**Screw cap and pouring ring for GL45 laboratory bottles**

**Who and why**
- Laboratories lose or wear out closures long before the glass bottle. They need a spare set: a cap for storage and a ring that stops drips when pouring. No bottle is supplied.

**Goals**
- Leak-tight with the bottle inverted, after closing cold by hand at 2 N m.
- No damage at 3 N m.
- Vents when loosened by half a turn, with the cap still held.
- The ring stays on the neck under the cap, and goes on and comes off by hand.
- The last drop runs back instead of down the bottle.

**Must fit this neck**
- Thread: DIN 168-1, GL45 x 4, one start, right hand; glass 44.7 mm over crests, 42.0 mm at root.
- Rim to shoulder: 24 mm.
- Mouth: bore 29.5 to 30.5 mm, inner edge R0.3 to R2.
- Outside of rim: 38.6 mm. Groove below it: 38.2 mm, centred 2.45 mm under the rim's top. Ledge: 3.6 mm under the rim's top.

**Environment**
- Repeated steam at 121 °C for 20 minutes, cap loose, ring on the neck.
- Water, 70% ethanol, dilute bleach.
- Never heated shut; no pressure rating.

**Limits**
- Cap at most 60 mm wide and 28 mm high, for crowded shelves.
- Set at most 16 g.
- Blue, and still blue after washing.

**Business**
- 500,000 sets a year.
- Factory cost at most €0.25 a set.

The designer's answer:

**What the neck and the hand ask for**

The glass is fixed, but its mouth is not precise: the bore varies by 1 mm and its inner edge runs from nearly sharp to R2. The seal has to find that edge wherever it lies. It must also let go within half a turn, which on a 4 mm pitch is 2 mm of lift.

Three cases size the parts: closing at 2 N m, a hard hand at 3 N m, and steam at 121 °C, when plastic grows away from glass.

**Sealing a mouth that varies**

A soft liner in the cap would take up the variation. It also adds a third piece, a second wetted material and a fitting step, which the €0.25 aim argues against.

A straight plug needs no liner. But one of 30.7 mm, to press in the widest bore, must shrink 1.2 mm, or 4%, to enter the narrowest. It would also hold gas until it had left the mouth.

I choose a conical lip, moulded with the cap. Its face leans 35° from the axis and runs from 28.8 to 31.6 mm across. The thread wedges it into the mouth's inner edge, and nothing else bottoms, so more torque loads the seal.

With friction of 0.2, the thread takes about 5.0 N mm of torque per newton of pull and the cone 5.2. So 2,000 / 10.2 gives about 195 N. On the cone that is 195 / sin 35° = 340 N, or 3.6 N per mm round a 30 mm mouth.

The lip is 1.3 mm thick at its root and 0.4 mm at its tip, so that it can flex and keep the load.

**Room above the rim and below the skirt**

The widest, roundest mouth lets the cone sink furthest. The ceiling then stands 1.27 mm over the glass before the lip and top spring. The pouring ring takes 0.4 mm of that and the spring at 2 N m about 0.3 mm, which leaves roughly 0.55 mm for later set.

The cap is 23 mm deep against 24 mm from rim to shoulder. In that same case its mouth stays nearly 2 mm off the shoulder.

**Thread and grip**

The cap's thread is 45.3 mm at its major diameter and 42.6 mm at its crests, which overlap the glass by 1.05 mm a side. The lead angle is 1.7° against a friction angle of 11°, so the cap stays where it is set. I allow about 2.5 turns from first catch to seat, so two still hold while venting.

At a radius of 25.6 mm, 2 N m needs 78 N from the fingers. Wings 5 mm proud of the 51.2 mm skirt would make the cap 61 mm wide, and a 5 mm bar on top would make it 30 mm high. Both break the limits. Forty shallow flutes, 0.5 mm deep, give grip within the skirt.

The mouth has a 47.5 mm lead-in to guide the cap over the ring and neck. A thicker band, 53.2 mm across, keeps 2.85 mm of wall around it, between the notches that the tool needs there; at the skirt's diameter only 1.85 mm would remain.

**A pouring edge that passes through the cap**

A spout pushed into the bottle's bore would occupy the edge that the cap seals on. The ring therefore goes outside the rim, where the cap's smallest crests, 42.45 mm across, leave 1.9 mm a side.

The ring is 4 mm high with a 0.9 mm wall. It flares to a pouring edge 0.25 mm thick and 41.5 mm across. The top slopes down 0.4 mm from that edge to the glass rim, so the last drop can run back.

**Keeping the ring tight in steam**

Polypropylene grows about 117 millionths per kelvin more than glass. From 20 to 121 °C that is 0.45 mm on the ring's 38.1 mm bore. I make both bore and bead 0.5 mm smaller than their seats, so a nominal ring still grips.

The 37.7 mm bead stretches 2.4% over the 38.6 mm rim, then drops into the groove. The fitted lip grows to 42.0 mm across.

**One plastic for both pieces**

Polyethylene is cheaper but softens too near 121 °C. PBT bears more heat than the brief asks for, at a higher price. Medical-grade polypropylene bears the steam, ethanol and dilute bleach. Blue masterbatch colours it right through, so there is no paint to wash off.

The 16 g limit holds the walls down. The top is 2.2 mm thick and the skirt 2.2 to 2.95 mm. Making both 3 mm throughout would bring the set to more than 17 g.

**Moulding the cap**

Turning would cut a 14 g cap from a slug of over 50 g. At 500,000 a year, injection moulding pays for its tools.

- **Thread:** pulling it off a fixed core would stretch the crests by 2.7 / 42.6 = 6.3%, so a threaded sleeve unscrews instead. The thread runs right to the ceiling. If it stopped short, a plain 45.3 mm nose on the sleeve could not pass the 42.6 mm crests.
- **Holding:** eight notches in the mouth face keep the cap from turning as the sleeve unscrews.
- **Lip:** it leans inward and strips off the centre pin with 3.3% stretch.
- **Outside:** the skirt tapers 0.6° and the flutes open toward the top, so the cavity pulls straight off.
- **Gate:** it sits in a dimple in the top, where its stub cannot rock a cap stood on its top. A dome inside keeps 2.4 mm of wall there; without it 1.7 mm would remain.

**Moulding the ring**

The tool halves meet at the bead and at the lip's top edge, so the ring needs no slides. The gate is in a 0.3 mm pocket in the foot, away from the pouring edge.

**Supply and fitting**

There are no bought parts beyond granulate and masterbatch. The mouldings cool, are inspected and are packed loose. On the bottle, the ring is pressed on first and checked all round, then the cap is screwed over it.

**Check against the brief**

- **Neck fit:** met at nominal sizes; missed at the limits as drawn. With lip and bore at their worst limits the ring is 42.25 mm across, 0.1 mm a side inside the smallest crests. At those limits an off-centre cap can brush the ring on its way down, since it has about 0.23 mm of play a side; the pouring edge must be drawn at least 0.25 mm smaller across. A rim 0.2 mm oversize would use up the whole gap, so real necks must be measured before steel is cut.
- **Leak-tight at 2 N m:** to be tested. The cone reaches every mouth in the range.
- **No damage at 3 N m:** missed as drawn. The narrowest, sharpest mouth brings the lip close to yield, and a slippery neck could leave a permanent set. The lip must therefore be thicker on its inner side, from root to tip so that it still strips off the centre pin, by an amount still to be worked out for 3 N m on wet glass; it may then follow an uneven mouth less closely.
- **Venting at half a turn:** missed for a hot cap overtightened on a slippery neck; otherwise to be tested. After 2 N m, thread play and spring leave about 0.7 mm of lift, or 0.5 mm a side at the cone. An overtightened cap on a slippery neck may need more than half a turn when hot. Steamed like that, the bottle could burst, so lip and top together must be stiff enough for the cone to stand clear at half a turn, even then. A thicker top would add weight and height.
- **Steam:** to be tested over repeated cycles, since creep is not worked out. A ring with its bore and bead both 0.1 mm over size loses its grip near 110 °C, but at 121 °C its bead is still about 0.35 mm smaller than the rim and holds it on.
- **Ring on and off by hand:** missed for the tightest rings; otherwise to be tested. I estimate 215 N from the palm to fit it and 45 N at one side to remove it. Some rings may need a plastic lever. The ring's wall must be thinned until a thumb alone frees the tightest one; trials must find the thickness, and some grip will be lost.
- **Last drop:** to be tested.
- **Ethanol and bleach:** met by the choice of polypropylene.
- **Cap size:** met as drawn, 53.2 mm wide and 25.2 mm high, which leaves 2.8 mm of height for a thicker top, more than the mass limit lets it use.
- **Mass:** met as drawn, 13 g before the thread's ridge and about 14.4 g with it. The changed lip and top have 1.6 g to spare. At about 1.8 g per millimetre of top, that allows less than 0.9 mm more; whether this is stiff enough for venting must be worked out, and the set weighed again.
- **Colour:** blue throughout; fastness to repeated steam and bleach is to be tested.
- **Volume:** met by multi-cavity moulding. 500,000 a year is a set every 63 s round the clock, so four cavities would have about 250 s a shot, and walls of about 3 mm cool in well under a minute.
- **Cost:** not costed; material, moulding, inspection and packing must be added up against €0.25 before release. One plastic, two pieces, no liner and no slides in the ring's tool serve it.

Three trade-offs remain. A cap that was hot while shut needs tightening again. Polypropylene turns brittle in a freezer, so a frozen cap should not be dropped. The ring's gate must break off inside its pocket, or the stub will hold the foot off the ledge; first samples must show this.

The model that follows doesn't have the changes to lip, top, ring wall and pouring edge yet, and the set can't be released without them.

design.py (build123d, millimetres) builds the pieces and their assembly, and ends with product, the parts list, where each made piece names the folder of its shop programs. Its other words: bodies: what moves as one, the first standing still; joints: a tree, each at 0 in the pose drawn; after: joints that move first; loose: taken away before the rest moves; order: each copy with the way it comes from, and how far; show: about six seconds of the product at work; yearly: how many are made in a year; spec: the ratings, loads, sizes and flows of such a product; turn: leaves its place by turning; tolerances: datums, sizes and fits that matter, by piece.

FILE: design.py
"""GL45 bottle screw cap with pouring ring: two polypropylene mouldings."""
from math import cos, radians, sin, tan

from build123d import *


MATERIAL = "PP medical"
DRAFT = tan(radians(0.6))
NOTCH_DRAFT = 2  # degrees
ROOT_R = 0.3  # inside corners

# Cap, outside
CAP_H = 25.2
BAND_D, BAND_H, BAND_EDGE = 53.2, 5.4, 0.4
SKIRT_D = 51.2
BEVEL, BEVEL_BLEND = 1.1, 2
FLUTES, FLUTE_R, FLUTE_DEPTH = 40, 4.4, 0.5
FIELD_D, FIELD_DEPTH, FIELD_SLOPE = 30, 0.25, 0.7
DIMPLE_D, DIMPLE_DEPTH = 3.4, 0.5  # takes the gate's stub

# Cap, inside: GL45 cap to DIN 168-1, round thread, one start, right hand, crests 42.6
THREAD_D, PITCH = 45.3, 4  # plain at its major diameter, formed in the mould
TURNS = 2.5  # from first catch to seat on a usual neck
TOP_WALL, CEILING_R = 2.2, 0.6  # leaves the cap less deep than the neck's 24 from rim to shoulder
MOUTH_D, MOUTH_H, MOUTH_CHAMFER = 47.5, 3.5, 0.5  # lead-in
DOME_D, DOME_H = 8, 0.7  # keeps the wall under the gate
NOTCHES, NOTCH_R, NOTCH_H = 8, 1.4, 1.5  # hold the cap while the thread's sleeve unscrews

# Plug lip: a cone that the thread wedges into the mouth of a GL45 neck; nothing else bottoms, so tightening loads it
NECK_BORE, SEAL_DROP = 30, 3  # the cone is as wide as the bore this far under the ceiling
PLUG_D, PLUG_TIP_D, PLUG_ANGLE = 31.6, 28.8, 35  # seats in bores of 29.5 to 30.5, clear half a turn loose
PLUG_WALL, PLUG_TIP_W = 1.3, 0.4

# The neck's seat for the pouring ring
RIM_D, GROOVE_D, NECK_ROOT_D = 38.6, 38.2, 42

# Pouring ring: stretched on both rim and groove, so that it stays tight when hot
RING_STRETCH = 0.5  # on the diameter
RING_BORE, BEAD_D = RIM_D - RING_STRETCH, GROOVE_D - RING_STRETCH
LIP_D = NECK_ROOT_D - RING_STRETCH  # once fitted it lies within the thread's root, clear of the cap's crests
RING_H, RING_WALL, FOOT_R = 4, 0.9, 0.2
LIP_T, LIP_FLARE, LIP_RISE = 0.25, 1.1, 0.4  # the top drains from the thin edge down to the glass rim
BEAD_Z, BEAD_W, BEAD_BACK = 1, 0.3, 1  # its section
POCKET_D, POCKET_DEPTH = 1.2, 0.3  # in the foot, takes the gate's stub

LEAN, BEARING, RING_AWAY = 39, -14, 38
LIFT = 30

UPWARD = (Align.CENTER, Align.CENTER, Align.MIN)
DEPTH = CAP_H - TOP_WALL
PANEL_R, PANEL_Z = PLUG_D / 2 - PLUG_WALL, DEPTH - FIELD_DEPTH
RING_D, WALL_R = RING_BORE + 2 * RING_WALL, (RING_BORE + RING_WALL) / 2
RIM_Z = RING_H - LIP_RISE  # the glass rim's top, over the ring's foot
GATE_Z = CAP_H - FIELD_DEPTH - DIMPLE_DEPTH
# The thread runs out into the ceiling, so that the sleeve that forms it can unscrew
THREAD = {"male": False, "d": THREAD_D, "pitch": PITCH, "from": [0, 0, BAND_H], "to": [0, 0, DEPTH]}
RING_CENTRE = Rot(0, 0, BEARING) * Pos(RING_AWAY, 0, LIP_D / 2 * sin(radians(LEAN)))
LEANING = RING_CENTRE * Rot(0, 180 + LEAN, 0) * Pos(0, 0, -RING_H)


def corners(sketch, *points):
    """The sketch's vertices at these points."""
    return [sketch.vertices().sort_by_distance(point)[0] for point in points]


def cap_bore():
    """The room inside the cap: lead-in, thread bore and ceiling."""
    ceiling_edge = (THREAD_D / 2, DEPTH)
    with BuildPart() as bore:
        with BuildSketch(Plane.XZ) as section:
            Polygon((0, 0), (MOUTH_D / 2 + MOUTH_CHAMFER, 0), (MOUTH_D / 2, MOUTH_CHAMFER),
                    (MOUTH_D / 2 - MOUTH_H * DRAFT, MOUTH_H), (THREAD_D / 2, BAND_H),
                    ceiling_edge, (PANEL_R, DEPTH), (PANEL_R, PANEL_Z), (0, PANEL_Z), align=None)
            fillet(corners(section, ceiling_edge), CEILING_R)
        revolve()
    return bore.part


def make_cap():
    """Mouth on z = 0, top upward."""
    skirt_h, field_z = CAP_H - BAND_H, CAP_H - FIELD_DEPTH
    seal_z, slope = DEPTH - SEAL_DROP, tan(radians(PLUG_ANGLE))
    cone_top, tip_z = (seal_z + (d - NECK_BORE) / 2 / slope for d in (PLUG_D, PLUG_TIP_D))

    with BuildPart() as notch:
        Cone(NOTCH_R, NOTCH_R - NOTCH_H * tan(radians(NOTCH_DRAFT)), NOTCH_H, align=UPWARD)
        fillet(notch.edges().sort_by(Axis.Z)[-1], ROOT_R)

    with BuildPart() as cap:
        # Band, skirt and top, with its sunk field and gate dimple
        band_edge, skirt_root = (BAND_D / 2 - BAND_H * DRAFT, BAND_H), (SKIRT_D / 2, BAND_H)
        shoulder_r = SKIRT_D / 2 - (skirt_h - BEVEL) * DRAFT
        top_edge, dimple_floor = (shoulder_r - BEVEL, CAP_H), (DIMPLE_D / 2 - DIMPLE_DEPTH, GATE_Z)
        with BuildSketch(Plane.XZ) as outside:
            Polygon((0, 0), (BAND_D / 2, 0), band_edge, skirt_root, (shoulder_r, CAP_H - BEVEL), top_edge,
                    (FIELD_D / 2, CAP_H), (FIELD_D / 2 - FIELD_SLOPE, field_z), (DIMPLE_D / 2, field_z),
                    dimple_floor, (0, GATE_Z), align=None)
            fillet(corners(outside, band_edge), BAND_EDGE)
            fillet(corners(outside, top_edge), BEVEL_BLEND)
            fillet(corners(outside, dimple_floor), ROOT_R)
        revolve()

        # Grip flutes
        with Locations((0, 0, BAND_H)), PolarLocations(SKIRT_D / 2 - FLUTE_DEPTH + FLUTE_R, FLUTES):
            Cone(FLUTE_R, FLUTE_R + skirt_h * DRAFT, skirt_h, align=UPWARD, mode=Mode.SUBTRACT)

        # Lead-in, thread bore and ceiling
        add(cap_bore(), mode=Mode.SUBTRACT)

        # Plug lip, leaning inward by no more than strips off the centre pin
        with BuildSketch(Plane.XZ):
            Polygon((PANEL_R, DEPTH), (PANEL_R, PANEL_Z), (PLUG_TIP_D / 2 - PLUG_TIP_W, tip_z), (PLUG_TIP_D / 2, tip_z),
                    (PLUG_D / 2, cone_top), (PLUG_D / 2 + (DEPTH - cone_top) * DRAFT, DEPTH), align=None)
        revolve()
        roots = cap.edges().filter_by(GeomType.CIRCLE).filter_by_position(Axis.Z, PANEL_Z - 0.01, DEPTH + 0.01)
        fillet(roots.filter_by(lambda edge: edge.radius < PLUG_D / 2 + ROOT_R), ROOT_R)

        # Dome under the gate
        with BuildSketch(Plane.XZ):
            with BuildLine():
                legs = Polyline((0, PANEL_Z - DOME_H), (0, PANEL_Z), (DOME_D / 2, PANEL_Z))
                TangentArc(legs @ 0, legs @ 1, tangent=(1, 0))
            make_face()
        revolve()

        # Notches inside the mouth face
        with PolarLocations(MOUTH_D / 2, NOTCHES):
            add(notch.part, mode=Mode.SUBTRACT)
    return cap.part


def make_pouring_ring():
    """Foot on z = 0, pouring lip upward."""
    foot_in, foot_out = (GROOVE_D / 2, 0), (RING_D / 2, 0)
    wall_h, bead_top = RING_H - LIP_T - LIP_FLARE, BEAD_Z + BEAD_W
    with BuildPart() as ring:
        # Lip, bore, bead with its two ramps, foot and flared wall
        with BuildSketch(Plane.XZ) as section:
            with BuildLine():
                wall = Polyline((LIP_D / 2, RING_H - LIP_T), (LIP_D / 2, RING_H), (RING_BORE / 2, RIM_Z),
                                (RING_BORE / 2, bead_top + BEAD_BACK), (BEAD_D / 2, bead_top), (BEAD_D / 2, BEAD_Z),
                                foot_in, foot_out, (RING_D / 2 + wall_h * DRAFT, wall_h))
                TangentArc(wall @ 1, wall @ 0, tangent=wall % 1)
            make_face()
            fillet(corners(section, foot_in, foot_out), FOOT_R)
        revolve()

        # Gate pocket
        with Locations((-WALL_R, 0, 0)):
            Cone(POCKET_D / 2 + POCKET_DEPTH, POCKET_D / 2, POCKET_DEPTH, align=UPWARD, mode=Mode.SUBTRACT)
    return ring.part


if __name__ == "__main__":
    assembly = Compound(children=[
        Location() * make_cap(),  # Cap-1
        LEANING * make_pouring_ring(),  # Pouring ring-1
    ])

BLUE = "#1432f0 plastic"
SHUT, VENT, WEDGE, LIP_UP = 360 * TURNS, 180, 35, 180 - LEAN  # degrees
BY_CAP = {"mate": "GL45 neck", "grip": "Cap-1", "at": [0, FLUTE_DEPTH - SKIRT_D / 2, (BAND_H + CAP_H) / 2],
          "hold": "bottle", "by": ["thread friction", "plug lip wedged in the glass mouth"], "source": "worked"}
BY_RING = {"grip": "Pouring ring-1", "at": list((LEANING * Pos(0, -RING_D / 2, RING_H / 2)).position), "source": "worked"}
ON_RIM = {"mate": f"glass rim, as a rod of {RIM_D} mm diameter, grooved to {GROOVE_D} for the bead", "hold": "bottle",
          "from": 0, "to": RIM_Z, **BY_RING}
product = {
    "name": "GL45 bottle screw cap with pouring ring",
    "yearly": 500000,
    "pieces": {
        "Cap": {"folder": "cap", "material": MATERIAL, "finish": BLUE, "threads": [THREAD]},
        "Pouring ring": {"folder": "pouring_ring", "material": MATERIAL, "finish": BLUE},
    },
    "bodies": {"cap": ["Cap-1"], "ring": ["Pouring ring-1"]},
    "joints": [{"name": "ring", "type": "turn-slide", "on": "cap", "moves": "ring", "loose": True,
                "at": list(RING_CENTRE.position), "axis": [0, 0, 1], "about": [-sin(radians(BEARING)), cos(radians(BEARING)), 0],
                "range": {"slide": [0, LIFT], "turn": [0, LIP_UP]}, "after": {"ring.slide": LIFT}}],
    "order": [{"put": ["Cap-1"]}, {"put": ["Pouring ring-1"], "from": [0, 0, 1], "travel": LIFT}],
    "show": [{"move": {"ring.slide": LIFT}, "seconds": 1.2}, {"move": {"ring.turn": LIP_UP}, "seconds": 1.8},
             {"move": {"ring.turn": 0}, "seconds": 1.8}, {"move": {"ring.slide": 0}, "seconds": 1.2}],
    "tolerances": {
        "Cap": {"datums": [[RIM_D / 2, 0, DEPTH], [THREAD_D / 2, 0, BAND_H + PITCH]],
                "features": [{"at": [THREAD_D / 2, 0, BAND_H + PITCH], "size": [-0.15, 0.25]}]},
        "Pouring ring": {"datums": [[WALL_R, 0, 0], [BEAD_D / 2, 0, BEAD_Z + BEAD_W / 2]],
                         "features": [{"at": [LIP_D / 2, 0, RING_H - LIP_T / 2], "size": [-0.15, 0.15]},
                                      {"at": [RING_BORE / 2, 0, RIM_Z - LIP_RISE], "size": [-0.1, 0.1]},
                                      {"at": [BEAD_D / 2, 0, BEAD_Z + BEAD_W / 2], "size": [-0.1, 0.1]}]},
    },
    "spec": {
        "mates": [["Cap-1", "GL45 cap"]],
        "wetted": ["Cap-1", "Pouring ring-1"],
        "meets": ["water", "ethanol", "bleach", "autoclave"],
        # The upper limit is for short spells with the cap loose; 100 C for lasting use
        "range_c": [-40, 140], "celsius": [-40, 140], "use": "held, wet", "drop_mm": 1000, "grams": 13,
        "acts": [
            {"act": "lift the ring", "joint": "ring.slide", "from": 0, "to": LIFT, "hold": "Cap-1", **BY_RING,
             "by": ["weight"], "curve": [[0, 0.004], [LIFT, 0.004]]},
            {"act": "push the ring on squarely with the palm", **ON_RIM, "by": ["bead stretched over the glass rim"],
             "curve": [[0, 0], [0.3, 0], [1.4, 215], [2, 185], [2.2, 115], [3.4, 5], [RIM_Z, 100]]},
            {"act": "screw cap close", "from": 0, "to": SHUT, **BY_CAP,
             "curve": [[0, 30], [SHUT - WEDGE, 30], [SHUT, 2000]]},
            {"act": "screw cap open half a turn to vent", "from": 0, "to": VENT, **BY_CAP,
             "curve": [[0, 1100], [WEDGE, 30], [VENT, 30]]},
            {"act": "screw cap open", "from": 0, "to": SHUT, **BY_CAP, "curve": [[0, 1100], [WEDGE, 30], [SHUT, 30]]},
            {"act": "push one side of the ring off with a thumb", **ON_RIM, "by": ["bead leaving the glass groove"],
             "curve": [[0, 35], [0.4, 45], [1.4, 25], [1.8, 10], [RIM_Z, 0]]},
        ],
    },
}
